A university robotics laboratory studies how snakes and eels move, and builds its own test machines. It needs an underwater snake robot: a long, jointed body that swims by waves of its own, sideways and up and down, and feels what it touches. It works in a fresh-water basin at 10 to 20 °C, near people and lines, so its outside must have no open gaps that catch a finger or a rope. A leak in one section must not flood the next.

The laboratory's shore station gives 35 V and CAN through an existing 8.8 mm tether cable. The robot should look ahead with a camera, and show its state by lamps to the front and both sides. Students maintain it at the poolside with hand tools. This is a premium research instrument: good measurements and quick repair matter more than cost.

| Need | Target or limit |
|---|---|
| Robots a year | 2 |
| Length without tether | at most 2.1 m |
| Straight body | passes a round opening of 130 mm |
| Turning back on itself, in either plane | between walls 350 mm apart |
| Mass, trimmed for swimming | at most 9 kg |
| Trim | floats slightly, lies upright |
| Swimming speed | 0.15 m/s or more, for an hour |
| Depth | 2 m in use; one section tested at 5 m (0.5 bar) |
| Contact sensing | three forces and three moments at every joint |
| Supply current | at most 25 A, all motors stalled |
| Repair | a section is changed without opening its electronics |
| Camera picture | at the surface; wanted under water too |

# The design

**How many joints, and how far apart**

The body must send a wave along itself in two planes and also fold back between walls 350 mm apart. I can put two crossed axes at each joint, or let single axes alternate between yaw and pitch. Crossed axes need two motors and two sealed shafts in one housing. Alternating axes let me build one module many times, each turned a quarter from the last, so I take those.

A U-turn in one plane uses two joints of that plane, which lie two pitches apart. With twelve joints at 134 mm the width is 2 × 134 mm plus about 108 mm of covered body, or 376 mm, which is too wide. At 89 mm it is 178 + 108 = 286 mm. Eighteen joints at that pitch give nine per plane and 17 × 89 = 1,513 mm between the first and last axis. Head and tail bring the robot to 1.85 m.

The pitch follows from a quarter turn each way. The casing is 70 mm wide, so its side stands 35 mm from the axis, and the fork's wall starts at 36 mm. The coupling takes 15.5 mm beyond that. Then come 0.3 mm of play and 37.2 mm back to the next axis.

**What turns a joint**

Water carries the weight, so a joint works against drag and inertia. I estimate 0.6 N m and about 100°/s at the busiest joint for 0.2 m/s, still to be tested. A digital robot servo with titanium gears gives 2.3 N m rated, 2.94 N m peak and 429°/s in 40 × 20 × 37 mm. It also brings its own bearings and angle sensor. A separate motor and reducer would need room for all of these.

The servo's spline drives a stainless shaft, 12 mm where it passes the seal. Full spline engagement is 2.3 mm long, so its flanks bear 2,940 / (2.775 × 24 × 0.25 × 2.3) = 77 MPa. The shaft ends in a hexagon, 6.9 mm across flats, at about 50 MPa in torsion. A six-lobed stainless hub spreads the torque into the nylon fork: 2,940 / (6 × 6.5 × 1.5 × 4) = 13 MPa. One M3 screw draws fork, hub and shaft onto the spline.

On the other side a stub in the servo's base carries the upper fork in a bronze bush. The next joint's torque arrives here as a tilting moment. Over the 64 mm between hub and bush, 2.94 N m makes 46 N, or 2.9 MPa in the bush.

**Feeling the water and the wall**

Motor current would show only the torque about the joint's own axis, with gear friction in it. I need six components, so the servo hangs in a frame milled from 7075-T6 aluminium. Four legs, each a rail and a stem 1.2 mm thick, join the frame to two wings screwed into the casing. Twelve gauges form six half bridges. Three read bending and three read shear.

For this to work, nothing rigid may bypass the frame. Both 12 mm shafts therefore pass through 14 mm holes and touch only their lip seals. A steel support bracket ties the wings together, so that the reading does not depend on the soft casing. I estimate 105 MPa in the legs at full joint torque, to be confirmed on a loading rig.

**Keeping each module dry**

Each module is its own sealed room, with two lip seals, one lid O-ring, two rubber plugs for the wires and a small O-ring that shuts the screw's bore in the drive shaft. The casings are sintered PA12. Thirty-six a year don't pay for a mould, and aluminium would weigh 2.7 times as much for the same walls. Sintering also forms the ribs, card slots and coupling in one piece. It cannot hold seal fits, so the seats of the lip seal and the lid's O-ring are machined and the pores sealed with a clear coat. The sensor's nest, shaft hole and lid bore are cut in one set-up, because they centre the shafts in their seals.

At 0.5 bar the 2.5 mm floor, taken as a freely supported disc 65 mm across, sees 1.24 × 0.05 × 32.5² / 2.5² = 10.5 MPa. Two shallow wire guides thin it to 1.8 mm, where I allow 20 MPa.

The lid is anodised aluminium, because a copper braid brings the servo's heat to it. It is pressed in, turned 10° under two hooks and held by one screw.

**Joining the modules**

Each casing ends in a 54 mm square rim that fits the fork behind it at any quarter turn. The fork is two PA12 halves, so it closes round the rim. Its back wall is slit, and four side screws draw the cheeks onto the rim while crush ribs take up the end play.

**Power along the body**

Eighteen stalled servos at 7.4 V and 5.2 A would draw 94 A on a common low-voltage line. At 35 V that is 19.8 A before converter losses, so each module has its own step-down converter. Two AWG16 power wires and two AWG26 CAN wires run the length of the body. They leave each casing through the floor, loop round the pivot in the lower fork and part at bullet contacts in the coupling.

**Skin, head and tail**

Bellows at every joint would close the gaps, but need 36 clamped ends. One coated-nylon sleeve needs two. It is 1,950 mm long over a 1,621 mm run, so it has 329 mm to spare. A quarter turn draws 35 × π/2 = 55 mm, and a U-turn 110 mm. Moulded natural-rubber cuffs join it to round seats on neck and tail, under band clamps. Between the flange and each cuff's flare this leaves a groove of 2 + 15 = 17 mm, where a rope can lodge. A soft ring of the same rubber fills it over the clamp, flush with the flange's 70 mm square. It is stretched on over the nose or the tail.

In the head, a carrier on the neck holds camera, boards and lamps, and the shell slides over them last. Acrylic windows let the lamps show at the nose and on both cheeks. The tail holds the tether's gland and a non-return valve, through which a pump draws the sleeve's air on land. Seventeen 60 g lead bars set the trim: twelve in forks, four in the head and one in the tail.

**Building and repairing it**

Servo, sensor and amplifier are wired on the bench and lowered into the casing as one. Shaft, seals, wire plugs and cards follow, then the lid and lower fork. Each shut module is tested under water before it joins the chain, from the head back. The sleeve goes on last, then its clamps and the rings over them. To change a module, I take off rings and clamps, draw off the sleeve, undo the module's two couplings and unplug the contacts.

**Check against the brief**

- Two a year: met; only the rubber parts need moulds.
- Length: met, 1.85 m over the gland.
- 130 mm opening: the hard body measures 100 mm over the head's corners and the sleeve is a 108 mm tube, but its slack can bunch. To be tested.
- U-turn within 350 mm: the finished fold takes about 286 mm in either plane. On the way there in pitch, with the front pitch joint square, the nose would reach 54 + √(178² + 273²) = 380 mm, so the first yaw joint has to fold the head aside. In yaw the tail's end would reach 54 + √(178² + 245.5²) = 357 mm as it leaves the fold, so the last pitch joint has to do the same there. To be tested.
- Mass: about 7.1 kg expected, to be weighed.
- Trim: to be finished in the pool. Air left in the sleeve adds lift.
- Speed for an hour: 0.2 m/s estimated, with the servo about 16 K above the water. To be tested.
- Depth: not shown yet. The floor's sum leaves out the shaft hole, which can double the 20 MPa at the guides' ends, against about 45 MPa for sintered PA12. The floor has to be worked out with its hole, and thickened there if need be; the seals are to be tested at 0.5 bar.
- Six load components: six bridges are provided; calibration to be tested.
- Current: about 21.6 A stalled with losses, to be tested. The voltage drop along the tether adds to this, and I need its length to work that out.
- Closed outside: met at joints and cuffs. The sleeve covers every joint, and of the 17 mm groove at each cuff's clamp the ring leaves 0.3 mm open, at the flange. Not met at the tail: round the air valve (12.5 − 7.8) / 2 = 2.35 mm is open, and round the gland's collar (25 − 20.8) / 2 = 2.1 mm, where a thin line can catch, so the valve's well needs a cap and the gland's well a soft filling ring.
- Separate sections: each module has its own seals; to be tested with one module flooded.
- Repair: met, no lid is opened.
- Camera: missed under water, because its link is wireless. At the surface the body floats almost submerged and has to lift its head clear, so the picture there is to be tested. Under water it takes a wired camera, a data pair through every coupling and a new tether: is that worth it to the laboratory?
- Cost: not costed.

Some weak spots remain. At full bend the bus wires flex on about 7 mm radius, where 14 mm is usual for the thicker ones, so that lead is a wearing part. This stays open: the lower fork needs room for a wider loop, or the lead a finer-stranded wire with a proven life at 7 mm. Rated torque can be held for only about a minute before the servo gets too hot. The joints have no brakes, and a tightly curled body can meet itself before a joint reaches its limit, so the control software must bar such shapes. A finger caught 35 mm from a joint's axis gets 2.94 / 0.035 = 84 N, so each controller must back its joint off when the force sensor feels more than swimming, or lifting the head clear at the surface, needs. That function isn't in the model yet. The threshold has to be tested before the robot swims near people, and limits how hard the robot can push. In air the robot cannot hold itself out straight: 6 kg × 9.81 × 0.8 m is about 47 N m at the front joints. It must be carried with support along its length. Since 7 kg of limp body can slip from wet hands, it needs a strapped trough of its length, which is still to be designed.

The model that follows still has the wireless camera; a wired one waits for the laboratory's answer.

design.py (build123d, millimetres) builds the pieces and their assembly, and ends with product, the parts list, where each made piece names the folder of its shop programs. Its other words: bodies: what moves as one, the first standing still; joins: how the copies of a body hold; joints: a tree, each at 0 in the pose drawn; flexible: thin and springy; cables: drawn only; order: each copy with the way it comes from, and how far; show: about six seconds of the product at work; stands: false if it is held, hung or bolted down; slings: cloth or cord fast to two bodies; yearly: how many are made in a year; spec: the ratings, loads, sizes and flows of such a product; drives: what moves each axis; tools: tool points with their payload; balances: it walks, flies, swims or balances; harnesses: wires and cables with their ends, holds and runs, cut to length. Part 1 of 3:

FILE: design.py
"""Mamba: a swimming snake robot of eighteen sealed joint modules, a sensor head and a tethered tail, in a cloth sleeve."""
import math
import random

from build123d import *


# ---- Chain. X runs toward the head. Odd joints yaw, even joints pitch; link 0 is the head, link k carries casing k.
SIDE, PITCH, CORNER = 70, 89, 4
HALF = SIDE / 2
SWING, SPEED, RATED, PEAK = 90, 429, 2.3, 2.94  # degrees each way, degrees a second, N m, N m
POSE = [-22, -33, -12, -31, -22, -38, -19, -38, -12, -26, -9, -13, -10, -7, -18, -13, -5, -8]
HEAD_AT, HEAD_TURN = (0, 0, 492.8), (11, -9, 22)
FIRST_AXIS = -88  # behind the back of the head's flange
PLAY = 0.3  # between sintered faces
STOCK, CRUSH = 0.4, 0.25  # the sintered blanks' stock on machined seats, and what their crush ribs lose when fitted

# ---- Coupling, the same between all modules. A module's origin is on its axis Z; the fork points to +X, the lid to +Z.
SPIGOT, SPIGOT_END, SPIGOT_RIM, GROOVE, GROOVE_W = 54, -45, 4.8, 50, 3
SHOULDER = SPIGOT_END + SPIGOT_RIM + GROOVE_W
FORK_WALL, FORK_FACE, LIP = 36, PITCH + SHOULDER - PLAY, GROOVE_W - PLAY
LOCK_X, LOCK_Z, LOCK_SEAT, LOCK_L = SPIGOT_END + SPIGOT_RIM / 2, 9, 32.5, 13
CRUSH_D, CRUSH_AT = 1.6, (-21, -16, 16, 21)
NOTCH_AT, NOTCH_W, NOTCH_DEPTH, NOTCH_L, RIM_BLEND = 13, 6, 2, 3, 1.2
PILOT_S, PILOT_L, CLEAR_S, CLEAR_L = 1.7, 2.3, 2.4, 3.2  # for thread-forming screws 2.2 and 2.9
WEIGHT, WEIGHT_Y = (5, 22, 48), 16  # loose in one of two pockets, while the bus's contacts lie in the other

# ---- Casing and lid
WALL, FLOOR, TOP, DECK = 2.5, -27.5, 31.2, 23.5  # wall thickness
BORE, LID_D, LID_T, LID_FOOT, LID_ROOF, LID_HOLLOW = 62, 66, 2.2, 23.4, 26.5, 56
EAR_R, EAR_ANGLE, EAR_SCREW, LID_SINK = 37, 45, -33.8, 4.5
LID_PLUG, PRY_DEPTH, PRY_W = BORE - 0.1, 1.3, 5  # a screwdriver gets under the ear in four recesses
TONGUE_Z, HOOK_TIP, HOOK_R, HOOK_ANGLES = 29.8, 31.9, 3, (-15, 15)  # opposite its screw, the lid reaches under two hooks of the casing
LID_TURN = 10  # the lid is pressed in square, its notches passing the hooks, and is then turned home by so many degrees
RING_CORD, RING_ROOT, RING_W, RING_Z = 2, 58.8, 2.7, 26.1  # groove for an O-ring 58 x 2, squeezed a fifth
LEAD_IN, LEAD_ANGLE = 1.8, 20  # machined cone ahead of an O-ring's bore; its mouth is 0.5 wider than the fitted ring
SHAFT_D, SEAL_D, SEAL_W, SHAFT_HOLE = 12, 19, 3, 14  # lip seal 12 x 19 x 3; the shafts touch only the seals
LID_SEAL_Z = LID_ROOF + 1
PLUG_D, PLUG_FREE, PLUG_L, PLUG_FLANGE, PLUG_FLANGE_T, PLUG_BOSS = 11, 12.2, 5.5, 13, 1.2, 17.5
FACE_SUNK, FLOOR_SUNK, FLOOR_PLUG = 1.5, 4.5, (-24.5, 16)
PLUG_HOLES = [((1.9, 0), 2.7), ((-1.9, 0), 2.7), ((0, 2.5), 1), ((0, -2.5), 1)]  # wires of 2.9 and 1.1 are pulled through these slightly tighter holes in the loose plug; its seat squeezes it tight
RIB_Y, RIB_W, RETAINER_SCREW = 26.7, 6, 28.8
DETECTOR_X, DETECTOR_Z, DETECTOR = -15, 15.3, (12, 16, 0.8)  # where the +Y wall meets the lid: the lowest edge of yaw and pitch modules alike

# ---- Fork halves
UPPER_R, UPPER_T, LOWER_R, LOWER_T, LOWER_RIM = 33, 3.2, 34.5, 2.2, 6.7
WHEEL_HOLES = 21  # circle of four holes for the optional wheel axles
BOSS_D, HUB_Z, HUB_T, HUB_ROOT, HUB_TIP, HUB_LOBE, HEX = 18, -33, 4, 11.5, 14.5, 3.4, 7
HEX_PLAY = 0.1  # across the shaft's flats; the shaft screw clamps the hub, and its thread locker fills this play
BUSH_D, BUSH_FLANGE, JOURNAL_D = 8, 0.5, 5
GUIDE_FROM, GUIDE_TO, GUIDE_GAP, WIRE_SLOT, SLIT = 21, 31, 5.2, 6, 3.2
FUNNEL_W, DIVIDER_H = 28, 20  # the wire channel opens into both pockets
TENON_Y, TENON_H, TENON_PLAY = (GROOVE / 2, 30), 13, 0.15

# ---- Servo: its flat base faces the lid, its output the floor
SERVO_L, SERVO_W, SERVO_H, SERVO_NOSE, SERVO_BASE = 40, 20, 37, 10.3, 21
SERVO_MID, SERVO_FACE = SERVO_NOSE - SERVO_L / 2, SERVO_BASE - SERVO_H
LUG_Z, LUG_T, LUG_L, LUG_HOLES = -8.5, 2.5, 54, (48, 10)  # standard servo lugs
SPLINE_D, SPLINE_ROOT, SPLINE_TEETH, SPLINE_END = 5.8, 5.3, 24, -21.5  # 24-tooth servo spline
SHAFT_TOP, SOCKET_DEPTH, STUD_L, STUB_TOP = -17.7, 3.8, 6, 31.2
SHAFT_END, HORN_THREAD, STUD_RELIEF, STUB_SLOT = HUB_Z, 8, 1.2, 1
SPLINE_PLAY, SOCKET_MOUTH, UNDERCUT, SCREW_BORE = 0.04, 0.5, (6.4, 1), 3.1  # the broach runs out into the undercut
HORN_RING, HORN_GLAND = (3.2, 0.8), (5, 0.65)  # O-ring under the spline's end, squeezed 19% in a gland that it fills to 80%

# ---- Force/torque sensor
FRAME_L, FRAME_W, FRAME_T = 56, 25.4, 7.5
WING_X, WING_Y, WING_T, WING_R, WING_SCREWS = (-18, 8), (20, 26.3), 8, 5, (15, 45)
WING_MID, WING_L = sum(WING_X) / 2, WING_X[1] - WING_X[0]
WEB_T, WEB_Z, WEB_R, RAIL_L, STEM_X = 1.2, LUG_Z - FRAME_T / 2, 1.1, 32, 7.7
SUPPORT_T, SUPPORT_W = 1.5, 10
LEDGE, NEST_DEPTH, NEST_PLAY, SERVO_PLAY = LUG_Z - WING_T - SUPPORT_T, 4, 0.05, 0.05
GAUGE, GRID_END = (4.4, 2.4, 0.15), 0.8  # the carrier, trimmed to the web, and its grid's distance from the tip

# ---- Boards
CARD_L, CARD_T, CARD_Y, CARD_TOP, POWER_H, CONTROLLER_H = 40, 1, 22, 21, 26, 20
BUS_PADS = [(10.25, 0.5), (10.25, 8)]  # on the power card: from the tail, to the head
HEAD_BUS_PADS, BUS_HOLE, BUS_HOLE_X, BUS_HOLE_PITCH = (-18.5, -1), 1.9, 1.25, 3.7  # plated holes for the two power wires
CONTROLLER_HOLES, LINK_SOCKET, ANALOG_SOCKET, SOCKET_H = [(-17.5, 7.5), (17.5, 7.5)], (-15, -3), (-3, 2), 4.25
AMP_D, AMP_W, AMP_EAR, AMP_SPACER, AMP_RESTS = 61, 37.4, 6, (4, 4), [(24, 10), (24, -10), (-22, -12)]
AMP_Z, AMP_SCREWS = LEDGE - AMP_SPACER[1] - CARD_T, [(WING_MID, side * WING_SCREWS[1] / 2) for side in (1, -1)]
RETAINER_Z, RETAINER_T, RETAINER_R = 20, 3, 30.6
BRAID_X, BRAID_W, BRAID_T = -14, 12, 0.8

# ---- Head; X = 0 is the back of its flange. Rows are (x, half size), on an arc.
FLANGE_T, HEAD_L, HEAD_WALL = 6, 96, 3.2
HEAD_PLAN = [(FLANGE_T, HALF), (50, 32.5), (HEAD_L, 15)]
HEAD_PROFILE = [(FLANGE_T, HALF), (50, 35.5), (HEAD_L, 15)]
LAMP_Z, LAMP_BOSS, LAMP_PANE, CAMERA_PANE, PANE_T = 18.5, 18, 10, 19, 2
LAMP_SUNK, LAMP_BLEND, NOSE_R = 0.5, 2.5, 2
EYE = [(38, 10, 8.5), (38, -10, 8.5), (77, 0, 4.5)]  # corners of the side window: x, z, radius
NECK_D, NECK_BORE, NECK_NOSE, FLANGE_SCREWS = 60, 53, 13, 58
BAND_STEPS, BAND_STEP_X = (67, 65), 2  # the neck's flange traps the pale band by a step
TRAY_Z, TRAY_T, TRAY_W, TRAY_X, POST_H, LOW_POST_H = -14, 2.5, 37, (-26, 62), 3.2, 1.8
CARRIER_SCREWS = [(22.5, -8), (-22.5, -8)]
HEAD_BOARD, HEAD_BOARD_X, HEAD_BOARD_SCREWS = (46, 32, 1.6), 37, [(-19.5, -12.5), (19.5, 12.5), (19.5, -12.5)]
CAMERA, CAMERA_SCREWS = (18, 20, 20), [(7, 6), (-7, 6)]
UNIT_X, UNIT_Y, UNIT, UNIT_HOLES = -9, 9.5, (30, 17, 1.6), 25
SIDE_LAMP, NOSE_LAMP_X = (42, 19.5), 83
NECK_WEIGHT_X, CHIN_ANGLES, CHIN_PAD = -8.9, (-1, 12), 1.2  # two weights lie under the tray, and two on the shell's floor

# ---- Tail, in the last module's coordinates. Rows are (x, half width, half height).
TAIL_BLOCK, TAIL_FLANGE, TAIL_SEAT, TAIL_RIB, TAIL_BLEND = -51, -88, -135.5, 5.5, 2
TAIL_END, TAIL_BORE, GLAND_THREAD, GLAND_WELL, NUT_X, NUT_FLATS, INSERT_D, INSERT_L = -117.5, 49, 8, 25, TAIL_SEAT + 4, 19, 7, 7
GLAND_D, GLAND_HOLE, GLAND_FLATS, GLAND_COLLAR = 16, 16.1, 18, 20.8  # cable gland M16 x 1.5, in a bored hole and on a milled face
GLAND_RING, GLAND_GROOVE = (16, 1.5), (15.5, 19.3, 1.15)  # its O-ring, squeezed 23%
TAIL_ROWS = [(TAIL_FLANGE - FLANGE_T, 31, 33), (-116, 26.5, 28.5), (-139, 15, 16)]
VALVE_X, VALVE_Z, VALVE_WELL, TETHER_D, TAIL_WEIGHT_Y = -116, -20.5, 12.5, 8.8, (21.5, 14.7)  # valve and two pockets for weights
TETHER_AFLOAT = [(-240, 0, 0), (-300, -60, 20), (-280, -170, 80), (-190, -215, 155), (-160, -210, 225), (-105, -185, 280), (-60, -165, 300),
                 (-20, -175, 315), (-30, -170, 370), (-20, -140, 445), (30, -100, 500), (85, -75, 525)]

# ---- Cuffs and sleeve
CUFF_T, CUFF_R, CUFF_L, CUFF_GAP, CUFF_FLARE, CUFF_GRIP, CUFF_LAP = 1.6, 47.7, 50, 2, (15, 29), 59.6, 18
CLAMP_D, CLAMP_W, CLAMP_T, CLAMP_AT = 62.5, 9, 0.6, 2  # its closed size squeezes the cuff by 22% (12 to 31% as sintered)
CUFF_RING_GRIP = 0.2  # the soft ring's squeeze on clamp and cuff
# The sleeve is one flat panel of coated nylon, closed to a straight tube by one sewn and taped lap along the belly. It is fast only at its cuffs,
# and slides on the modules. A quarter turn of a joint draws 55 mm from its 330 mm of spare length; the body closes to a ring after four.
PANEL_L, PANEL_GIRTH, PANEL_SEAM, PANEL_TAPER, CLOTH = 1950, 340, 14, 40, 0.3
# On the body it lies in folds. Places along it count back from the first joint; it creases along six lines on each side of the square.
SNUG, CREASES = HALF + 1.5, (-33, -20, -7, 7, 20, 33)
CUFF_RIM, ON_CUFF = FIRST_AXIS + CUFF_GAP + CUFF_L, CUFF_R + CUFF_T + 0.25
FIRST_RING, RING_PITCH, PATCH_RINGS, WANDER, WRINKLE = 19, 7.5, 18, 12, (5, 11)
# The sharp fold that stands up behind the head, crease by crease, as (place, height): left side, back, right side, belly
COLLAR = [(5, 2), (5, 6), (6, 9), (6, 9), (7, 6), (8, 3),
          (10, 4), (12, 13), (13, 20), (6, 14), (-1, 8), (-9, 2),
          (-9, 1), (-4, 3), (0, 5), (3, 5), (5, 3), (7, 2),
          (8, 7), (8, 20), (7, 18), (6, 14), (5, 10), (5, 3)]
# The folds over each link: the angle about X at which the outside of the body's curve lies,
# and how far the cloth stands off, ring by ring, on the outside and on the inside of that curve.
FOLDS = [
    (80, [4, 1, 4, 2, 4, 4, 4, 4, 4, 1, 5, 7], [9, 2, 0, 1, 2, 1, 3, 12, 13, 8, 5, 4]),
    (80, [7, 6, 6, 7, 7, 7, 5, 6, 6, 8, 8, 7], [4, 4, 4, 4, 6, 9, 10, 12, 14, 14, 16, 17]),
    (80, [8, 10, 11, 11, 12, 13, 14, 11, 10, 11, 12, 15], [16, 11, 0, 0, 1, 3, 4, 7, 6, 7, 8, 6]),
    (100, [15, 16, 17, 14, 13, 13, 13, 16, 13, 16, 20, 13], [5, 5, 3, 2, 0, 0, 2, 8, 8, 6, 5, 3]),
    (110, [15, 14, 17, 17, 17, 17, 15, 8, 8, 3, 1, 4], [3, 2, 0, 0, 0, 0, 0, 0, 2, 4, 5, 8]),
    (145, [4, 4, 5, 6, 7, 10, 8, 3, 3, 1, 2, 3], [5, 5, 6, 7, 9, 8, 8, 9, 9, 9, 5, 5]),
    (160, [1, 1, 0, 1, 0, 0, 0, 0, 0, 0, 0, 0], [5, 5, 4, 2, 0, 0, 0, 0, 0, 0, 0, 0]),
    (170, [2, 4, 10, 11, 9, 10, 11, 10, 8, 6, 5, 4], [0, 1, 1, 3, 4, 4, 4, 5, 8, 13, 14, 15]),
    (175, [3, 2, 6, 6, 5, 9, 14, 16, 16, 9, 5, 2], [10, 9, 6, 3, 3, 5, 7, 10, 11, 5, 4, 3]),
    (175, [1, 1, 1, 2, 3, 5, 6, 6, 7, 6, 4, 3], [3, 5, 9, 11, 12, 12, 10, 7, 7, 7, 6, 6]),
    (175, [3, 9, 14, 15, 15, 14, 13, 9, 10, 11, 6, 6], [7, 10, 12, 13, 13, 9, 7, 7, 11, 1, 0, 0]),
    (175, [5, 6, 7, 8, 11, 10, 7, 3, 0, 0, 0, 0], [0, 0, 0, 0, 0, 3, 8, 9, 7, 4, 1, 0]),
    (175, [0, 0, 4, 6, 5, 5, 4, 3, 4, 7, 7, 0], [0, 2, 4, 6, 7, 7, 13, 18, 13, 8, 2, 0]),
    (175, [0, 0, 0, 1, 3, 1, 1, 3, 6, 10, 8, 0], [0, 0, 4, 7, 6, 6, 8, 11, 12, 14, 14, 15]),
    (175, [0, 0, 0, 3, 9, 0, 0, 0, 0, 1, 5, 8], [16, 13, 8, 5, 4, 7, 9, 11, 10, 9, 14, 10]),
    (175, [5, 1, 0, 1, 1, 3, 1, 0, 0, 1, 3, 7], [11, 7, 2, 0, 0, 1, 3, 5, 7, 12, 14, 18]),
    (175, [1, 2, 2, 2, 7, 7, 5, 1, 1, 3, 4, 5], [18, 16, 14, 15, 14, 14, 18, 17, 18, 17, 16, 15]),
]

UP = (Align.CENTER, Align.CENTER, Align.MIN)
JOINTS = range(1, len(POSE) + 1)
LAST = JOINTS[-1]


def bend(k, angle):
    """The turn of joint k."""
    return Rot(0, 0, angle) if k % 2 else Rot(0, angle, 0)


HEAD = Pos(HEAD_AT) * Rot(*HEAD_TURN)
LINK, CASE, FORK = [HEAD * Pos(FIRST_AXIS + PITCH, 0, 0)], {}, {}
for joint, bent in zip(JOINTS, POSE):
    quarter = Rot(180 if joint % 2 else -90, 0, 0)  # yaw modules lie lid down, pitch modules with their +Y side down
    FORK[joint] = LINK[-1] * Pos(-PITCH, 0, 0) * quarter
    LINK.append(LINK[-1] * Pos(-PITCH, 0, 0) * bend(joint, bent))
    CASE[joint] = LINK[-1] * quarter
TAIL = CASE[LAST]


# ================================================================ Features that several pieces share
def block(x, y, z):
    """A box between two values on each axis."""
    return Solid.make_box(*(abs(b - a) for a, b in (x, y, z)), Plane((min(x), min(y), min(z))))


def post(d, z0, z1, at=(0, 0)):
    """A cylinder along Z."""
    return Solid.make_cylinder(d / 2, z1 - z0, Plane((*at, z0)))


def barrel(d, x0, x1, at=(0, 0)):
    """A cylinder along X."""
    return Solid.make_cylinder(d / 2, x1 - x0, Plane((x0, *at), x_dir=(0, 1, 0), z_dir=(1, 0, 0)))


def square_bar(side, radius, x0, x1):
    with BuildPart() as bar:
        with BuildSketch(Plane.YZ.offset(x0)):
            RectangleRounded(side, side, radius)
        extrude(amount=x1 - x0)
    return bar.part


def turned(profile):
    """A profile of (radius, z), revolved about Z."""
    with BuildPart() as piece:
        with BuildSketch(Plane.XZ):
            with BuildLine():
                Polyline(*profile, close=True)
            make_face()
        revolve(axis=Axis.Z)
    return piece.part


def grid(dx, dy, x=0):
    return [(x + i * dx / 2, j * dy / 2) for i in (1, -1) for j in (1, -1)]


def lock_seats(x, z):
    """The seats of the two side screws at height z, their Z pointing outward."""
    return [Pos(x, side * LOCK_SEAT, z) * Rot(-90 * side, 0, 0) for side in (1, -1)]


def lock_hole():
    return turned([(0, -6), (CLEAR_S / 2, -6), (CLEAR_S / 2, 0), (3.1, 0), (3.1, 6), (0, 6)])


def rim_notches(x0, x1, *turns):
    """Two notches in each of these sides of the square."""
    return [Rot(turn, 0, 0) * block((x0, x1), (y - NOTCH_W / 2, y + NOTCH_W / 2), (HALF - NOTCH_DEPTH, HALF)) for turn in turns for y in (NOTCH_AT, -NOTCH_AT)]


def weight_room():
    return block(*[(-size / 2 - PLAY, size / 2 + PLAY) for size in WEIGHT])


def ring_bore(depth, stock):
    """The bore for an O-ring 58 x 2 with its lead-in, from the mouth down."""
    r = BORE / 2 - stock
    return turned([(0, 0), (r + LEAD_IN * math.tan(math.radians(LEAD_ANGLE)), 0), (r, -LEAD_IN), (r, -depth), (0, -depth)])


def plug_seat(sunk):
    """The hole for a wire plug, from the wet face inward: bell mouth, shoulder for the flange, and the bore."""
    r, wide, shoulder, end = PLUG_D / 2, PLUG_FLANGE / 2 + PLAY, sunk + PLUG_FLANGE_T, sunk + PLUG_L + 5
    return turned([(0, 0), (wide + 0.6, 0), (wide, sunk), (wide, shoulder), (r + 0.4, shoulder), (r, shoulder + 0.6), (r, end), (0, end)])


FACE_PLUG = Pos(SPIGOT_END, 0, 0) * Rot(0, 90, 0)


def spigot():
    """The male coupling: a grooved square with lock holes on all four sides and a wire plug in its middle."""
    with BuildPart() as male:
        add(square_bar(SPIGOT, 3, SPIGOT_END, SPIGOT_END + SPIGOT_RIM))
        chamfer(male.edges().filter_by(Plane.YZ), 0.5)
        add(square_bar(GROOVE, 3, SPIGOT_END + SPIGOT_RIM, SHOULDER))
        add(square_bar(GROOVE - 2 * WALL, 6, SPIGOT_END + SPIGOT_RIM, SHOULDER), mode=Mode.SUBTRACT)
        add(square_bar(32, 3, SPIGOT_END + WALL, SHOULDER), mode=Mode.SUBTRACT)
        add(barrel(PLUG_BOSS, SPIGOT_END + 1, SPIGOT_END + FACE_SUNK + PLUG_L))
        add(FACE_PLUG * plug_seat(FACE_SUNK), mode=Mode.SUBTRACT)
        add([Rot(turn, 0, 0) * seat * post(PILOT_S, -LOCK_L - 0.7, 0) for turn in (0, 90)
             for z in (LOCK_Z, -LOCK_Z) for seat in lock_seats(LOCK_X, z)], mode=Mode.SUBTRACT)
    return male.part


# ================================================================ Joint module: sintered parts
def casing_plan(inset=0.0):
    """The casing's D-shaped outline."""
    r, back = HALF - inset, SHOULDER + inset
    with BuildSketch() as plan:
        with BuildLine():
            Polyline((0, r), (back, r), (back, -r), (0, -r))
            ThreePointArc((0, -r), (r, 0), (0, r))
        make_face()
        fillet(plan.vertices().group_by(Axis.X)[0], 5 - inset)
    return plan.sketch


def lid_plan(grow=0.0):
    """The lid's outline: a disc with an ear toward the spigot and a relief at each root of the ear."""
    ways = [Vector(-1, 0).rotate(Axis.Z, side * EAR_ANGLE) for side in (1, -1)]
    apex = Vector(grow / math.sin(math.radians(EAR_ANGLE)), 0)
    with BuildSketch() as plan:
        Polygon(apex, apex + ways[1] * PITCH, apex + ways[0] * PITCH, align=None)
        Circle(EAR_R + grow, mode=Mode.INTERSECT)
        Circle(LID_D / 2 + grow)
        if not grow:
            with Locations(*[way * (LID_D / 2 + 1) for way in ways]):
                Circle(2.2, mode=Mode.SUBTRACT)
    return plan.sketch


def hook_spot(angle):
    """The centre of a hook's round nose."""
    return Vector(HOOK_TIP + HOOK_R, 0).rotate(Axis.Z, angle)


def hook_track():
    """The step in the lid's rim along which the hooks slide."""
    first, last = HOOK_ANGLES[0], HOOK_ANGLES[1] + LID_TURN
    with BuildSketch() as track:
        SlotArc(Edge.make_three_point_arc(*[hook_spot(a) for a in (first, (first + last) / 2, last)]), 2 * (HOOK_R + PLAY))
    return track.sketch


def card_slot(side, high):
    """The room of an upright card beside the servo."""
    return block((-CARD_L / 2 - PLAY, CARD_L / 2 + PLAY), (side * (CARD_Y - 0.2), side * (CARD_Y + CARD_T + 0.2)), (CARD_TOP - high, CARD_TOP + PLAY))


def nest(grow):
    """The milled room for the sensor's wings, which centres the drive in the seals; its rim is a lead-in."""
    with BuildPart() as room:
        with BuildSketch(Plane.XY.offset(LEDGE + NEST_PLAY - grow)):
            with Locations((WING_MID, 0)):
                RectangleRounded(WING_L + 2 * grow, 2 * (WING_Y[1] + grow), WING_R + grow)
        extrude(amount=NEST_DEPTH - 0.6)
        extrude(room.faces().sort_by(Axis.Z)[-1], amount=1, taper=-30)
    return room.part


def make_casing(stock=0.0):
    inside = FLOOR + WALL
    with BuildPart() as casing:
        extrude(Plane.XY.offset(FLOOR) * casing_plan(), amount=TOP - FLOOR, dir=(0, 0, 1))
        chamfer(casing.edges().group_by(Axis.Z)[0], 0.8)
        room = extrude(Plane.XY.offset(inside) * casing_plan(WALL), amount=DECK - inside, dir=(0, 0, 1), mode=Mode.PRIVATE)
        ribs = [post(SEAL_D + 5, inside, AMP_Z - 0.3), post(PLUG_BOSS, inside, FLOOR + FLOOR_SUNK + PLUG_L, FLOOR_PLUG),
                *[post(5.5, inside, AMP_Z, at) for at in AMP_RESTS]]
        for side, high in ((1, POWER_H), (-1, CONTROLLER_H)):
            ribs.append(block((-RIB_W / 2, RIB_W / 2), (side * RIB_Y, side * HALF), (inside, RETAINER_Z)))
            for end in (1, -1):
                foot, ledge = CARD_TOP - high, (WING_MID + end * (AMP_EAR / 2 + 1.2), WING_MID + end * (WING_L / 2 + WALL))
                ribs += [block(ledge, (side * y, side * (WING_Y[1] + WALL)), (inside, z))
                         for y, z in ((AMP_W / 2 + 0.5, LEDGE + stock), (WING_Y[0] + 0.5, LEDGE + NEST_DEPTH))]
                seat = block((end * (CARD_L / 2 - 1.5), end * (CARD_L / 2 + 2)), (side * (CARD_Y - 1.8), side * HALF), (foot - 2, foot + 5))
                ribs.append(seat - card_slot(side, high))
        add(room.cut(*ribs), mode=Mode.SUBTRACT)
        add(square_bar(GROOVE - 2 * WALL, 6, SHOULDER, SHOULDER + WALL + 1), mode=Mode.SUBTRACT)
        add(spigot())
        add(nest(NEST_PLAY - stock), mode=Mode.SUBTRACT)
        # lid seat, with a lead-in for the O-ring, and pry recesses behind the ear and at its roots
        seat = TOP - LID_T
        add(Pos(0, 0, seat) * ring_bore(seat - DECK + 0.3, stock), mode=Mode.SUBTRACT)
        for side in (1, -1):
            add(block((SHOULDER, SHOULDER + 4), (side * (10 - PRY_W), side * 11), (seat - PRY_DEPTH, TOP)), mode=Mode.SUBTRACT)
            add(Rot(0, 0, side * (180 - EAR_ANGLE)) * block((LID_D / 2, LID_D / 2 + PRY_W), (-PRY_W, PRY_W), (seat - PRY_DEPTH, TOP)), mode=Mode.SUBTRACT)
        for turn in (0, -LID_TURN):
            extrude(Pos(0, 0, seat) * Rot(0, 0, turn) * lid_plan(PLAY), amount=LID_T, dir=(0, 0, 1), mode=Mode.SUBTRACT)
        add(block((SHOULDER, SHOULDER + 2), (-11, 11), (seat, TOP)), mode=Mode.SUBTRACT)
        add([Pos(hook_spot(angle)) * post(2 * HOOK_R, TONGUE_Z + PLAY, TOP) & post(SIDE - 1, DECK, HALF) for angle in HOOK_ANGLES])
        add(post(5, DECK - 3.2, DECK, (EAR_SCREW, 0)))
        add(post(1.6, seat - 6.7, seat, (EAR_SCREW, 0)), mode=Mode.SUBTRACT)
        # floor: lip seal, wire plug and two wire guides
        r, hole, shoulder = SEAL_D / 2 - stock, SHAFT_HOLE / 2 - stock, FLOOR + SEAL_W
        add(turned([(0, FLOOR), (SEAL_D / 2 + 0.3, FLOOR), (r, FLOOR + 0.5), (r, shoulder), (hole, shoulder), (hole, AMP_Z), (0, AMP_Z)]), mode=Mode.SUBTRACT)
        add(Pos(*FLOOR_PLUG, FLOOR) * plug_seat(FLOOR_SUNK), mode=Mode.SUBTRACT)
        with BuildSketch(Plane((*FLOOR_PLUG, FLOOR), x_dir=-Vector(FLOOR_PLUG), z_dir=(0, 0, 1))):
            with Locations((10, 2), (10, -2)):
                SlotOverall(14, 3)
        extrude(amount=0.7, mode=Mode.SUBTRACT)
        # blind pilot holes
        add([post(PILOT_L, LEDGE - 7.5, LEDGE, at) for at in grid(*WING_SCREWS, WING_MID)], mode=Mode.SUBTRACT)
        add([post(PILOT_S, RETAINER_Z - 6, RETAINER_Z, (0, side * RETAINER_SCREW)) for side in (1, -1)], mode=Mode.SUBTRACT)
    return casing.part


def fork_plan(radius, inset=0.0):
    """A fork plate: round at the axis, widening to the coupling block."""
    r, w = radius - inset, HALF - inset
    with BuildSketch() as plan:
        with BuildLine():
            Polyline((0, -r), (30, -w), (FORK_WALL, -w), (FORK_WALL, w), (30, w), (0, r))
            ThreePointArc((0, r), (-r, 0), (0, -r))
        make_face()
    return plan.sketch


def tenons(grow=0.0):
    """The lower half reaches up inside the upper half's cheeks, where the upper side screws pass through both."""
    return [block((FORK_WALL + WALL - grow, FORK_FACE), (side * TENON_Y[0], side * (TENON_Y[1] + grow)), (0, TENON_H + grow)) for side in (1, -1)]


def fork_socket(crush):
    """The female coupling. The spigot's rim is gripped endwise between lip and crush ribs; the back wall is slit,
    so that the side screws draw the cheeks onto the spigot's flats. Behind the spigot lie the wire channel and two pockets."""
    back, face, r, end = FORK_WALL + WALL, PITCH + SPIGOT_END, SPIGOT / 2 + PLAY, WEIGHT[2] / 2 + PLAY
    with BuildPart() as socket:
        add(square_bar(SIDE, CORNER, FORK_WALL, FORK_FACE))
        fillet(socket.faces().sort_by(Axis.X)[-1].edges(), RIM_BLEND)
        add(square_bar(2 * r, 3, face - PLAY, FORK_FACE - LIP), mode=Mode.SUBTRACT)
        add(square_bar(GROOVE + 2 * PLAY, 3, FORK_FACE - LIP, FORK_FACE), mode=Mode.SUBTRACT)
        add([post(CRUSH_D, z, z + r - WEIGHT[2] / 2, (face + crush - CRUSH_D / 2, y)) for y in CRUSH_AT for z in (-r - PLAY, WEIGHT[2] / 2 + PLAY)])
        with BuildSketch(Plane.YZ.offset(back)):
            Rectangle(WIRE_SLOT, 2 * r)
            with Locations((WEIGHT_Y, 0), (-WEIGHT_Y, 0)):
                Rectangle(WEIGHT[1] + 2 * PLAY, 2 * end)
            with Locations((0, (end + DIVIDER_H / 2) / 2), (0, -(end + DIVIDER_H / 2) / 2)):
                Rectangle(WEIGHT_Y, end - DIVIDER_H / 2)
            Polygon((FUNNEL_W / 2, -end), (-FUNNEL_W / 2, -end), (-WIRE_SLOT / 2, LOWER_T - HALF), (WIRE_SLOT / 2, LOWER_T - HALF), align=None)
        extrude(amount=face - back, mode=Mode.SUBTRACT)
        add(block((FORK_WALL, back), (-SLIT / 2, SLIT / 2), (-r, r)), mode=Mode.SUBTRACT)
        add([seat * lock_hole() for z in (LOCK_Z, -LOCK_Z) for seat in lock_seats(PITCH + LOCK_X, z)], mode=Mode.SUBTRACT)
    return socket.part


def fork_half(side, radius, thickness, crush):
    """A plate and half of the socket."""
    share = block((FORK_WALL, FORK_FACE), (-HALF, HALF), (0, side * HALF))
    with BuildPart() as half:
        extrude(Plane.XY.offset(side * HALF) * fork_plan(radius), amount=thickness, dir=(0, 0, -side))
        add(square_bar(SIDE, CORNER, -SIDE, SIDE), mode=Mode.INTERSECT)
        add(fork_socket(crush) & (share.cut(*tenons(TENON_PLAY)) if side > 0 else share.fuse(*tenons())))
        # notches for the optional wear shells, holes for the optional wheels
        add(rim_notches(FORK_FACE - NOTCH_L, FORK_FACE, 0, 90, 180, 270), mode=Mode.SUBTRACT)
        add(block((1.2 - radius, 2.4 - radius), (-3.5, 3.5), (side * (HALF - 1), side * HALF)), mode=Mode.SUBTRACT)
        with PolarLocations(WHEEL_HOLES / 2, 4):
            Cylinder(PILOT_S / 2, SIDE, mode=Mode.SUBTRACT)
    return half.part


def make_upper_fork(stock=0.0, crush=0.0):
    with BuildPart() as fork:
        add(fork_half(1, UPPER_R, UPPER_T, crush))
        add(post(BUSH_D - 2 * stock, HALF - UPPER_T, HALF), mode=Mode.SUBTRACT)
    return fork.part


def hub_plan(grow=0.0):
    with BuildSketch() as plan:
        Circle(HUB_ROOT / 2 + grow)
        with PolarLocations((HUB_TIP - HUB_LOBE) / 2, 6):
            Circle(HUB_LOBE / 2 + grow)
        fillet([v for v in plan.vertices() if Vector(v).length < HUB_ROOT / 2 + grow + 0.01], 0.8)
    return plan.sketch


def make_lower_fork(crush=0.0):
    """A shallow tray in which the bus wires swing round the boss, with two guide ribs; the wires are laid into the socket through its slit."""
    floor, rim = LOWER_T - HALF, LOWER_RIM - HALF
    with BuildPart() as fork:
        add(fork_half(-1, LOWER_R, LOWER_RIM, crush))
        extrude(Plane.XY.offset(floor) * fork_plan(LOWER_R, 1.6), amount=LOWER_RIM - LOWER_T, dir=(0, 0, 1), mode=Mode.SUBTRACT)
        add(post(BOSS_D, floor, HUB_Z + HUB_T))
        extrude(Plane.XY.offset(HUB_Z) * hub_plan(0.2), amount=HUB_T, dir=(0, 0, 1), mode=Mode.SUBTRACT)
        add(turned([(0, -HALF), (3.4, -HALF), (1.7, 1.7 - HALF), (1.7, HUB_Z), (0, HUB_Z)]), mode=Mode.SUBTRACT)
        with BuildSketch(Plane.XY.offset(floor)):
            with Locations(*[((GUIDE_FROM + GUIDE_TO) / 2, side * (GUIDE_GAP / 2 + 1)) for side in (1, -1)]):
                SlotOverall(GUIDE_TO - GUIDE_FROM, 2)
        extrude(amount=rim - floor)
        add(block((FORK_WALL - 1, PITCH + SPIGOT_END), (-WIRE_SLOT / 2, WIRE_SLOT / 2), (floor, -20)), mode=Mode.SUBTRACT)
    return fork.part


def make_retainer():
    """Two lobes on a bridge: their slots guide the cards' top edges, and keep the wires down from the lid's O-ring."""
    with BuildPart() as retainer:
        with BuildSketch(Plane.XY.offset(RETAINER_Z)):
            Circle(RETAINER_R)
            with Locations((-10, 0)):
                RectangleRounded(70, 32, 12, mode=Mode.SUBTRACT)
            with Locations((-33, 0)):
                Rectangle(20, SIDE, mode=Mode.SUBTRACT)
        extrude(amount=RETAINER_T)
        add(block((-HALF, 7), (0, CARD_Y + PLAY), (RETAINER_Z, TOP)), mode=Mode.SUBTRACT)  # open over the bus wires and the servo's plug
        for side in (1, -1):
            add(block((-HALF, HALF), (side * (CARD_Y - 0.2), side * (CARD_Y + CARD_T + 0.2)), (0, CARD_TOP + PLAY)), mode=Mode.SUBTRACT)
            add(block((-2.6, 2.6), (side * (RETAINER_SCREW - 2.6), side * HALF), (RETAINER_Z + 1.5, TOP)), mode=Mode.SUBTRACT)
            with BuildSketch(Plane.XY.offset(RETAINER_Z)):  # an open slot for the screw
                SlotCenterPoint((0, side * RETAINER_R), (0, side * RETAINER_SCREW), CLEAR_S)
            extrude(amount=RETAINER_T, mode=Mode.SUBTRACT)
    return retainer.part


# ================================================================ Joint module: metal parts
def make_lid():
    r, seat = LID_PLUG / 2, TOP - LID_T
    a, b = RING_Z - RING_W / 2, RING_Z + RING_W / 2
    with BuildPart() as lid:
        extrude(Plane.XY.offset(seat) * lid_plan(), amount=LID_T, dir=(0, 0, 1))
        add(turned([(0, LID_ROOF), (LID_HOLLOW / 2, LID_ROOF), (LID_HOLLOW / 2, LID_FOOT), (r - 0.3, LID_FOOT), (r, LID_FOOT + 0.3),
                    (r, a), (RING_ROOT / 2, a), (RING_ROOT / 2, b), (r, b), (r, seat), (0, seat)]))
        add(turned([(0, LID_ROOF), (SHAFT_HOLE / 2, LID_ROOF), (SHAFT_HOLE / 2, LID_SEAL_Z), (SEAL_D / 2, LID_SEAL_Z),
                    (SEAL_D / 2, LID_SEAL_Z + SEAL_W), (SEAL_D / 2 + 0.3, TOP), (0, TOP)]), mode=Mode.SUBTRACT)
        add([Pos(hook_spot(angle + LID_TURN)) * post(2 * (HOOK_R + PLAY), seat, TONGUE_Z) for angle in HOOK_ANGLES], mode=Mode.SUBTRACT)
        extrude(Plane.XY.offset(TONGUE_Z) * hook_track(), amount=LID_T, dir=(0, 0, 1), mode=Mode.SUBTRACT)
        with Locations((EAR_SCREW, 0, TOP)):
            CounterSinkHole(CLEAR_S / 2, LID_SINK / 2, LID_T, 90)
    return lid.part


def spline_points(play=0.0):
    """The outline of the servo's 24-tooth spline."""
    count = 2 * SPLINE_TEETH
    return [tuple(Vector(((SPLINE_ROOT if i % 2 else SPLINE_D) + play) / 2, 0).rotate(Axis.Z, 360 * i / count))[:2] for i in range(count)]


def make_drive_shaft():
    """One screw draws fork, hub and shaft onto the servo's spline, whose end seats on a turned face; an O-ring sunk in that face shuts the screw's bore."""
    r, shoulder = SHAFT_D / 2, HUB_Z + HUB_T
    with BuildPart() as shaft:
        add(turned([(0, shoulder), (r - 0.4, shoulder), (r, shoulder + 0.8), (r, SHAFT_TOP - 0.3), (r - 0.3, SHAFT_TOP), (0, SHAFT_TOP)]))
        with BuildSketch(Plane.XY.offset(SHAFT_END)):
            RegularPolygon((HEX - HEX_PLAY) / 2, 6, major_radius=False)
        extrude(amount=shoulder - SHAFT_END)
        with Locations((0, 0, SHAFT_TOP)):
            CounterSinkHole(SPLINE_ROOT / 2, SPLINE_ROOT / 2 + SOCKET_MOUTH, SOCKET_DEPTH, 90)
        add(post(UNDERCUT[0], SPLINE_END, SPLINE_END + UNDERCUT[1]), mode=Mode.SUBTRACT)
        add(post(HORN_GLAND[0], SPLINE_END - HORN_GLAND[1], SPLINE_END), mode=Mode.SUBTRACT)
        with BuildSketch(Plane.XY.offset(SHAFT_TOP)):
            Polygon(*spline_points(SPLINE_PLAY), align=None)
        extrude(amount=-SOCKET_DEPTH, mode=Mode.SUBTRACT)
        add(post(SCREW_BORE, SHAFT_END, SHAFT_TOP), mode=Mode.SUBTRACT)
    return shaft.part


def make_drive_hub():
    with BuildPart() as hub:
        extrude(hub_plan(), amount=HUB_T, dir=(0, 0, 1))
        with BuildSketch():
            RegularPolygon(HEX / 2, 6, major_radius=False)
        extrude(amount=HUB_T, mode=Mode.SUBTRACT)
    return hub.part


def make_pivot_stub():
    """Screwed into the servo's base; it passes the lid's seal and carries the upper fork."""
    r, j, tip, end = SHAFT_D / 2, JOURNAL_D / 2 - 0.02, SERVO_BASE - STUD_L, HALF - 0.2
    with BuildPart() as stub:
        add(turned([(0, tip), (1.5, tip), (2, tip + 0.5), (2, SERVO_BASE - STUD_RELIEF), (1.5, SERVO_BASE - STUD_RELIEF), (1.5, SERVO_BASE),
                    (r, SERVO_BASE), (r, STUB_TOP - 0.6), (r - 0.3, STUB_TOP), (j, STUB_TOP), (j, end - 0.3), (j - 0.3, end), (0, end)]))
        add(block((-r, r), (-STUB_SLOT / 2, STUB_SLOT / 2), (end - STUB_SLOT, end)), mode=Mode.SUBTRACT)
    return stub.part


def make_pivot_bush():
    r = BUSH_D / 2 + 0.04
    with BuildPart() as bush:
        add(turned([(0, -BUSH_FLANGE), (SHAFT_D / 2, -BUSH_FLANGE), (SHAFT_D / 2, 0), (r, 0), (r, UPPER_T - 0.4), (r - 0.4, UPPER_T), (0, UPPER_T)]))
        Hole(JOURNAL_D / 2)
    return bush.part


def wings_plan(inset=0.0, inner=WING_Y[0]):
    with BuildSketch() as plan:
        with Locations((WING_MID, 0)):
            RectangleRounded(WING_L - 2 * inset, 2 * (WING_Y[1] - inset), WING_R - inset)
            Rectangle(WING_L, 2 * inner, mode=Mode.SUBTRACT)
    return plan.sketch


def bracket_plan():
    """Frame, webs and wings of the sensor as seen along the axis."""
    with BuildSketch() as plan:
        add(wings_plan())
        with Locations((SERVO_MID - STEM_X, 0), (SERVO_MID + STEM_X, 0)):
            Rectangle(WEB_T, 2 * WING_Y[0])
        with Locations((SERVO_MID, 0)):
            RectangleRounded(FRAME_L, FRAME_W, 6)
        roots = [v for v in plan.vertices() if abs(abs(v.X - SERVO_MID) - STEM_X) < WEB_T]
        fillet([v for v in roots if abs(v.Y) < WING_Y[0] - 1 or v.X > WING_X[0] + 1], WEB_R)
        with Locations((SERVO_MID, 0)):
            RectangleRounded(SERVO_L + 2 * SERVO_PLAY, SERVO_W + 2 * SERVO_PLAY, 2.2, mode=Mode.SUBTRACT)
            RectangleRounded(RAIL_L, FRAME_W - 2 * WEB_T, WEB_R, mode=Mode.SUBTRACT)
    return plan.sketch


def make_sensor_bracket():
    """The servo's two seats hang between two wings on four legs, each a rail along X and a stem along Y, so that every load strains a web."""
    with BuildPart() as bracket:
        extrude(Plane.XY.offset(LUG_Z) * bracket_plan(), amount=WING_T, dir=(0, 0, -1))
        add(block((-SIDE, SIDE), (-WING_Y[0], WING_Y[0]), (LEDGE, LUG_Z - FRAME_T)), mode=Mode.SUBTRACT)
        with Locations(*[(*at, LUG_Z) for at in AMP_SCREWS]):
            Hole(1)
        with Locations(*[(*at, LUG_Z) for at in grid(*LUG_HOLES, SERVO_MID)]):
            Hole(1.5)
        with Locations(*[(*at, LUG_Z) for at in grid(*WING_SCREWS, WING_MID)]):
            Hole(CLEAR_L / 2)
    return bracket.part


def make_support_bracket():
    """Ties the wings together under the servo, so that the sensor's stiffness doesn't hang on the plastic casing."""
    with BuildPart() as support:
        with BuildSketch():
            add(wings_plan(0.1, WING_Y[0] - 2))
            with Locations((SERVO_MID, 0)):
                Rectangle(SUPPORT_W, 2 * WING_Y[0])
            Circle(SHAFT_HOLE / 2, mode=Mode.SUBTRACT)
            with Locations(*grid(*WING_SCREWS, WING_MID)):
                Circle(CLEAR_L / 2, mode=Mode.SUBTRACT)
            with Locations(*AMP_SCREWS):
                Circle(CLEAR_S / 2, mode=Mode.SUBTRACT)
        extrude(amount=SUPPORT_T)
    return support.part


def make_wire_plug():
    """Water presses its flange onto the shoulder; two ribs seal against the wall, and squeeze the four holes onto their wires."""
    r, rib, flange = PLUG_D / 2 + 0.15, PLUG_FREE / 2, PLUG_FLANGE / 2
    with BuildPart() as plug:
        add(turned([(0, 0), (flange, 0), (flange, PLUG_FLANGE_T), (r, PLUG_FLANGE_T), (r, 1.8), (rib, 2.3), (rib, 2.6), (r, 3.3),
                    (rib, 3.9), (rib, 4.2), (r - 0.6, PLUG_L), (0, PLUG_L)]))
        for at, d in PLUG_HOLES:
            with Locations(at):
                Hole(d / 2)
    return plug.part


# ================================================================ Joint module: boards
def make_power_card():
    with BuildPart() as card:
        Box(CARD_L, POWER_H, CARD_T, align=UP)
    return card.part


def make_amplifier_board():
    with BuildPart() as board:
        with BuildSketch():
            Circle(AMP_D / 2)
            Rectangle(AMP_D + 1, AMP_W, mode=Mode.INTERSECT)
            with Locations((FLOOR_PLUG[0] - 5, FLOOR_PLUG[1] + 5)):
                RectangleRounded(30, 30, 10, mode=Mode.SUBTRACT)
            with Locations((WING_MID, 0)):
                RectangleRounded(AMP_EAR, WING_SCREWS[1] + 5, 1.5)
            Circle(SHAFT_HOLE / 2, mode=Mode.SUBTRACT)
            with Locations(*AMP_SCREWS):
                Circle(CLEAR_S / 2, mode=Mode.SUBTRACT)
        extrude(amount=CARD_T)
    return board.part


def make_leak_detector():
    with BuildPart() as board:
        Box(*DETECTOR, align=UP)
    return board.part

# ================================================================ Bought parts
def make_servo():
    with BuildPart() as servo:
        with BuildSketch(Plane.XY.offset(SERVO_FACE)):
            with Locations((SERVO_MID, 0)):
                RectangleRounded(SERVO_L, SERVO_W, 2.5)
        extrude(amount=SERVO_H)
        with BuildSketch(Plane.XY.offset(LUG_Z)):
            with Locations((SERVO_MID, 0)):
                RectangleRounded(LUG_L, SERVO_W - 2, 2)
            with Locations(*grid(*LUG_HOLES, SERVO_MID)):
                Circle(2.1, mode=Mode.SUBTRACT)
        extrude(amount=LUG_T)
        add(post(12, SERVO_FACE - 1.5, SERVO_FACE))
        add(post(SPLINE_D + 0.1, SERVO_FACE - 1.5, SERVO_FACE + 8), mode=Mode.SUBTRACT)
        add(post(4, SERVO_BASE - STUD_L - 1, SERVO_BASE), mode=Mode.SUBTRACT)  # the axial mounting hole; its size, M4
        # fins of the heat sink, case screws
        add([block((SERVO_MID - 16, SERVO_MID + 16), (side * (SERVO_W / 2 - 0.8), side * SERVO_W), (z, z + 1.2))
             for side in (1, -1) for z in range(-2, 13, 3)], mode=Mode.SUBTRACT)
        add([post(3.4, SERVO_BASE - 0.8, SERVO_BASE, at) for at in grid(SERVO_L - 5.5, SERVO_W - 5.5, SERVO_MID)], mode=Mode.SUBTRACT)
    return servo.part


def make_servo_output():
    with BuildPart() as output:
        add(post(SPLINE_D + 0.04, SERVO_FACE - 1.6, SERVO_FACE + 7.95))
        with BuildSketch(Plane.XY.offset(SPLINE_END)):
            Polygon(*spline_points(), align=None)
        extrude(amount=SERVO_FACE - SPLINE_END)
        add(post(3, SPLINE_END, SPLINE_END + HORN_THREAD), mode=Mode.SUBTRACT)
    return output.part


def make_controller_card():
    with BuildPart() as card:
        Box(CARD_L, CONTROLLER_H, CARD_T, align=UP)
        with Locations(*CONTROLLER_HOLES):
            Hole(CLEAR_S / 2)
        for (x, y), ways in ((LINK_SOCKET, 10), (ANALOG_SOCKET, 11), ((-9, 0), 10), ((9, 0), 8), ((13, 0), 8)):
            add(block((x - 1.5, x + 1.5), (y - ways / 2 - 1, y + ways / 2 + 1), (CARD_T, CARD_T + SOCKET_H)))
        add([block((0, 5), (y, y + 4), (CARD_T, CARD_T + 1.5)) for y in (1, -5)])
        add(block((-6, 6), (-6, 6), (-1.4, 0)))
    return card.part


def make_lip_seal():
    """In its free size: the rubber jacket is larger than its seat, the lip smaller than its shaft."""
    r, big = SHAFT_D / 2, SEAL_D / 2 + 0.12
    return turned([(r + 0.8, 0), (big - 0.3, 0), (big, 0.3), (big, SEAL_W), (big - 1, SEAL_W), (big - 1, 1), (r + 1.5, 1),
                   (r + 1.2, 2.8), (r + 0.4, 2.8), (r - 0.3, 2.3), (r - 0.3, 2)])


def make_o_ring():
    with BuildPart() as ring:
        Torus((BORE - RING_CORD) / 2 + 0.2, RING_CORD / 2)
    return ring.part


def make_horn_ring():
    with BuildPart() as ring:
        Torus(sum(HORN_RING) / 2, HORN_RING[1] / 2)
    return ring.part


def make_board_spacer():
    with BuildPart() as spacer:
        Cylinder(AMP_SPACER[0] / 2, AMP_SPACER[1], align=UP)
        Hole(1.1)
    return spacer.part


def make_heat_braid():
    """A length of flat copper braid, folded back on itself between the servo's base and the lid, and bedded in thermal paste at the lid."""
    high = LID_ROOF - SERVO_BASE + 0.3
    with BuildPart() as braid:
        with BuildSketch(Plane.YZ):
            with Locations((0, high / 2)):
                SlotOverall(SERVO_W + 4, high)
                SlotOverall(SERVO_W + 4 - 2 * BRAID_T, high - 2 * BRAID_T, mode=Mode.SUBTRACT)
            with Locations((-SERVO_W / 2 - 1, high / 2)):
                Rectangle(4, high + 1, mode=Mode.SUBTRACT)
        extrude(amount=BRAID_W / 2, both=True)
    return braid.part


def make_trim_weight():
    with BuildPart() as weight:
        Box(*WEIGHT)
        chamfer(weight.edges().filter_by(Axis.Z), 0.4)
    return weight.part


def make_strain_gauge():
    """Its origin is the end of its grid, which measures along X."""
    with BuildPart() as gauge:
        with Locations((GRID_END - GAUGE[0] / 2, 0)):
            Box(*GAUGE, align=UP)
    return gauge.part


def cross_recess(d, head, depth):
    return [Rot(0, 0, turn) * block((-head / 4, head / 4), (-d / 8, d / 8), (-depth, 0)) for turn in (0, 90)]


def pan_screw(d, length, head, high):
    with BuildPart() as screw:
        add(turned([(0, -length), (0.2, -length), (d / 2, 0.8 * d - length), (d / 2, 0), (head / 2, 0), (head / 2, high / 2), (head / 3, high), (0, high)]))
        with Locations((0, 0, high)):
            add(cross_recess(d, head, 0.6 * high), mode=Mode.SUBTRACT)
    return screw.part


def sunk_screw(d, length, crossed=False):
    with BuildPart() as screw:
        add(turned([(0, -length), (0.4 * d, -length), (d / 2, 0.1 * d - length), (d / 2, -0.62 * d), (1.12 * d, 0), (0, 0)]))
        if crossed:
            add(cross_recess(d, 2.2 * d, 0.44 * d), mode=Mode.SUBTRACT)
        else:
            with BuildSketch():
                RegularPolygon(d / 3, 6, major_radius=False)
            extrude(amount=-0.44 * d, mode=Mode.SUBTRACT)
    return screw.part


# ================================================================ Head
def flank(rows):
    """Centre (x, across) and radius of the arc through three rows."""
    arc = Edge.make_three_point_arc(*rows)
    return arc.arc_center.X, arc.arc_center.Y, arc.radius


def head_body(inset=0.0):
    """Four arched faces that run from the square base to the flat nose."""
    with BuildPart() as body:
        for plane, rows, mode in ((Plane.XY, HEAD_PLAN, Mode.ADD), (Plane.XZ, HEAD_PROFILE, Mode.INTERSECT)):
            x, across, radius = flank(rows)
            with BuildSketch(plane):
                with Locations(((FLANGE_T + HEAD_L - inset) / 2, 0)):
                    Rectangle(HEAD_L - inset - FLANGE_T, 2 * SIDE)
                for side in (1, -1):
                    with Locations((x, side * across)):
                        Circle(radius - inset, mode=Mode.INTERSECT)
            extrude(amount=SIDE, both=True, mode=mode)
        fillet([e for e in body.edges() if e.bounding_box().size.X > HALF], CORNER)
    return body.part


def eye_outline(grow=0.0):
    """The rounded triangle of a side window, in (x, z)."""
    tangents = []
    for (x0, z0, r0), (x1, z1, r1) in zip(EYE, EYE[1:] + EYE[:1]):
        turn = math.atan2(z1 - z0, x1 - x0) - math.acos((r0 - r1) / math.hypot(x1 - x0, z1 - z0))
        out = Vector(math.cos(turn), math.sin(turn))
        tangents.append((Vector(x0, z0) + out * (r0 + grow), Vector(x1, z1) + out * (r1 + grow)))
    with BuildSketch() as eye:
        with BuildLine():
            for (a, b), (c, _) in zip(tangents, tangents[1:] + tangents[:1]):
                Line(a, b)
                TangentArc(b, c, tangent=b - a)
        make_face()
    return eye.sketch


def eye_plane():
    """Tangent to the left cheek at the middle of its window; Z points into the head."""
    x, y, radius = flank(HEAD_PLAN)
    middle = (EYE[0][0] + EYE[2][0]) / 2
    lean = math.asin((middle - x) / radius)
    out, along = Vector(math.sin(lean), math.cos(lean)), Vector(math.cos(lean), -math.sin(lean))
    return Plane(Vector(x, y) + out * radius - along * middle, x_dir=along, z_dir=-out)


def eye_layer(depth, grow):
    """The left cheek within the window's outline, down to that depth."""
    x, y, radius = flank(HEAD_PLAN)
    with BuildPart() as layer:
        extrude(eye_plane().offset(-1) * eye_outline(grow), amount=12, dir=eye_plane().z_dir)
        add(post(2 * (radius - depth), -HALF, HALF, (x, y)), mode=Mode.SUBTRACT)
    return layer.part


def chin_seat(angle):
    """A weight that lies across the shell's arched floor."""
    x, z, radius = flank(HEAD_PROFILE)
    return Pos(x, 0, -z) * Rot(0, 90 - angle, 0) * Pos(radius - HEAD_WALL - CHIN_PAD - WEIGHT[0] / 2, 0, 0) * Rot(90, 0, 0)


CHIN_WEIGHTS_AT = [chin_seat(angle) for angle in CHIN_ANGLES]
NECK_WEIGHTS_AT = [Pos(NECK_WEIGHT_X, 0, TRAY_Z - PLAY - n * WEIGHT[0]) * Rot(0, 90, 0) for n in (1.5, 0.5)]


def make_head_shell(stock=0.0):
    """Two lamp bosses are blended into the body, above and below the camera."""
    r, length = LAMP_BOSS / 2, 40
    boss = Pos(HEAD_L - length, 0, LAMP_Z) * Rot(0, 90, 0) * turned([(0, 0), (r + 3, 0), (r, length), (0, length)])
    with BuildPart() as shell:
        add(head_body())
        add([Rot(turn, 0, 0) * boss for turn in (0, 180)])
        fillet([e for cone in shell.faces().filter_by(GeomType.CONE) for e in cone.edges() if e.bounding_box().size.X > 1], LAMP_BLEND)
        fillet(shell.faces().sort_by(Axis.X)[-1].edges(), NOSE_R)
        add(head_body(HEAD_WALL) & block((NECK_NOSE + 2, HEAD_L), (-SIDE, SIDE), (-SIDE, SIDE)), mode=Mode.SUBTRACT)
        add([at * Pos(WEIGHT[0] / 2, 0, 0) * block((0, 2 * CHIN_PAD), *[(-size / 2, size / 2) for size in WEIGHT[1:]]) for at in CHIN_WEIGHTS_AT])
        add(Pos(FLANGE_T, 0, 0) * Rot(0, -90, 0) * ring_bore(10, stock), mode=Mode.SUBTRACT)
        add([barrel(PILOT_S, FLANGE_T, FLANGE_T + 7, at) for at in grid(FLANGE_SCREWS, FLANGE_SCREWS)], mode=Mode.SUBTRACT)
        for z, pane in ((0, CAMERA_PANE), (LAMP_Z, LAMP_PANE), (-LAMP_Z, LAMP_PANE)):
            add(barrel(pane + 2 * PLAY, HEAD_L - PANE_T - LAMP_SUNK * bool(z), HEAD_L, (0, z)), mode=Mode.SUBTRACT)
            add(barrel(pane - 3, 60, HEAD_L, (0, z)), mode=Mode.SUBTRACT)
        add([barrel(11, 60, HEAD_L - 6, (0, z)) for z in (LAMP_Z, -LAMP_Z)], mode=Mode.SUBTRACT)
        for turn in (0, 180):
            add(Rot(turn, 0, 0) * eye_layer(PANE_T, PLAY), mode=Mode.SUBTRACT)
            add(Rot(turn, 0, 0) * eye_layer(HEAD_WALL + 1, -2), mode=Mode.SUBTRACT)
    return shell.part


def make_side_window():
    x, y, radius = flank(HEAD_PLAN)
    with BuildPart() as window:
        add(eye_layer(PANE_T, 0))
        add(post(2 * radius, -HALF, HALF, (x, y)), mode=Mode.INTERSECT)
    return window.part


def make_camera_window():
    with BuildPart() as pane:
        Cylinder(CAMERA_PANE / 2, PANE_T, align=UP)
    return pane.part


def make_lamp_window():
    with BuildPart() as pane:
        Cylinder(LAMP_PANE / 2, PANE_T, align=UP)
    return pane.part


NECK_RING_X = FLANGE_T + 3.6


def make_neck(stock=0.0):
    """The head's back plate, with the cuff's round seat and a spigot for the first fork."""
    back = FIRST_AXIS + PITCH + SHOULDER
    r, a, b = BORE / 2 - 0.15, NECK_RING_X - RING_W / 2, NECK_RING_X + RING_W / 2
    with BuildPart() as neck:
        add(square_bar(BAND_STEPS[0], 2.5, 0, BAND_STEP_X))
        add(square_bar(BAND_STEPS[1], 2.5, BAND_STEP_X, FLANGE_T))
        add(barrel(NECK_D, back + 3, 0))
        add(square_bar(NECK_D + 1, 16, back, back + 3))
        add(Rot(0, 90, 0) * turned([(0, FLANGE_T), (r, FLANGE_T), (r, a), (RING_ROOT / 2 + stock, a), (RING_ROOT / 2 + stock, b), (r, b),
                                    (r, NECK_NOSE - 0.6), (r - 0.6, NECK_NOSE), (0, NECK_NOSE)]))
        add(barrel(NECK_BORE, back + 3, NECK_NOSE), mode=Mode.SUBTRACT)
        add(barrel(GROOVE - 8, back, back + 3), mode=Mode.SUBTRACT)
        add(Pos(FIRST_AXIS + PITCH, 0, 0) * spigot())
        add(block((back, NECK_NOSE), (-WEIGHT[1] / 2 - 2, WEIGHT[1] / 2 + 2), (-HALF, TRAY_Z - PLAY)) & barrel(NECK_BORE + 1, back, NECK_NOSE))
        add([at * weight_room() for at in NECK_WEIGHTS_AT], mode=Mode.SUBTRACT)
        for at in CARRIER_SCREWS:
            add(barrel(7, 3, NECK_NOSE, at))
            add(barrel(PILOT_S, 5, NECK_NOSE, at), mode=Mode.SUBTRACT)
        with Locations(*[Pos(0, y, z) * Rot(0, -90, 0) for y, z in grid(FLANGE_SCREWS, FLANGE_SCREWS)]):
            CounterBoreHole(CLEAR_S / 2, 2.4, 2, FLANGE_T)
    return neck.part


def make_neck_band():
    with BuildPart() as band:
        add(square_bar(SIDE, CORNER, 0, FLANGE_T))
        for side, x in zip(BAND_STEPS, (BAND_STEP_X, FLANGE_T)):
            add(square_bar(side + 2 * PLAY, 2.5 + PLAY, 0, x), mode=Mode.SUBTRACT)
    return band.part


TRAY_TOP, BULKHEAD = TRAY_Z + TRAY_T, TRAY_X[1] + TRAY_T
HEAD_BOARD_AT = Pos(HEAD_BOARD_X, 0, TRAY_TOP + POST_H)
HEAD_CONTROLLER_AT = Pos(HEAD_BOARD_X, 0, TRAY_Z - LOW_POST_H) * Rot(180, 0, 0)
UNITS_AT = [Pos(UNIT_X, y, TRAY_TOP + POST_H) for y in (UNIT_Y, -UNIT_Y)]
LAMPS_AT = [*[Pos(SIDE_LAMP[0], side * SIDE_LAMP[1], 0) * Rot(-90 * side, 0, 0) for side in (1, -1)],
            *[Pos(NOSE_LAMP_X, 0, z) * Rot(0, 90, 0) for z in (LAMP_Z, -LAMP_Z)]]
TRAY_POSTS = [*[(HEAD_BOARD_AT * Pos(at), HEAD_BOARD[2]) for at in HEAD_BOARD_SCREWS],
              *[(HEAD_CONTROLLER_AT * Pos(at), CARD_T) for at in CONTROLLER_HOLES],
              *[(unit * Pos(x, 0), UNIT[2]) for unit in UNITS_AT for x in (UNIT_HOLES / 2, -UNIT_HOLES / 2)]]
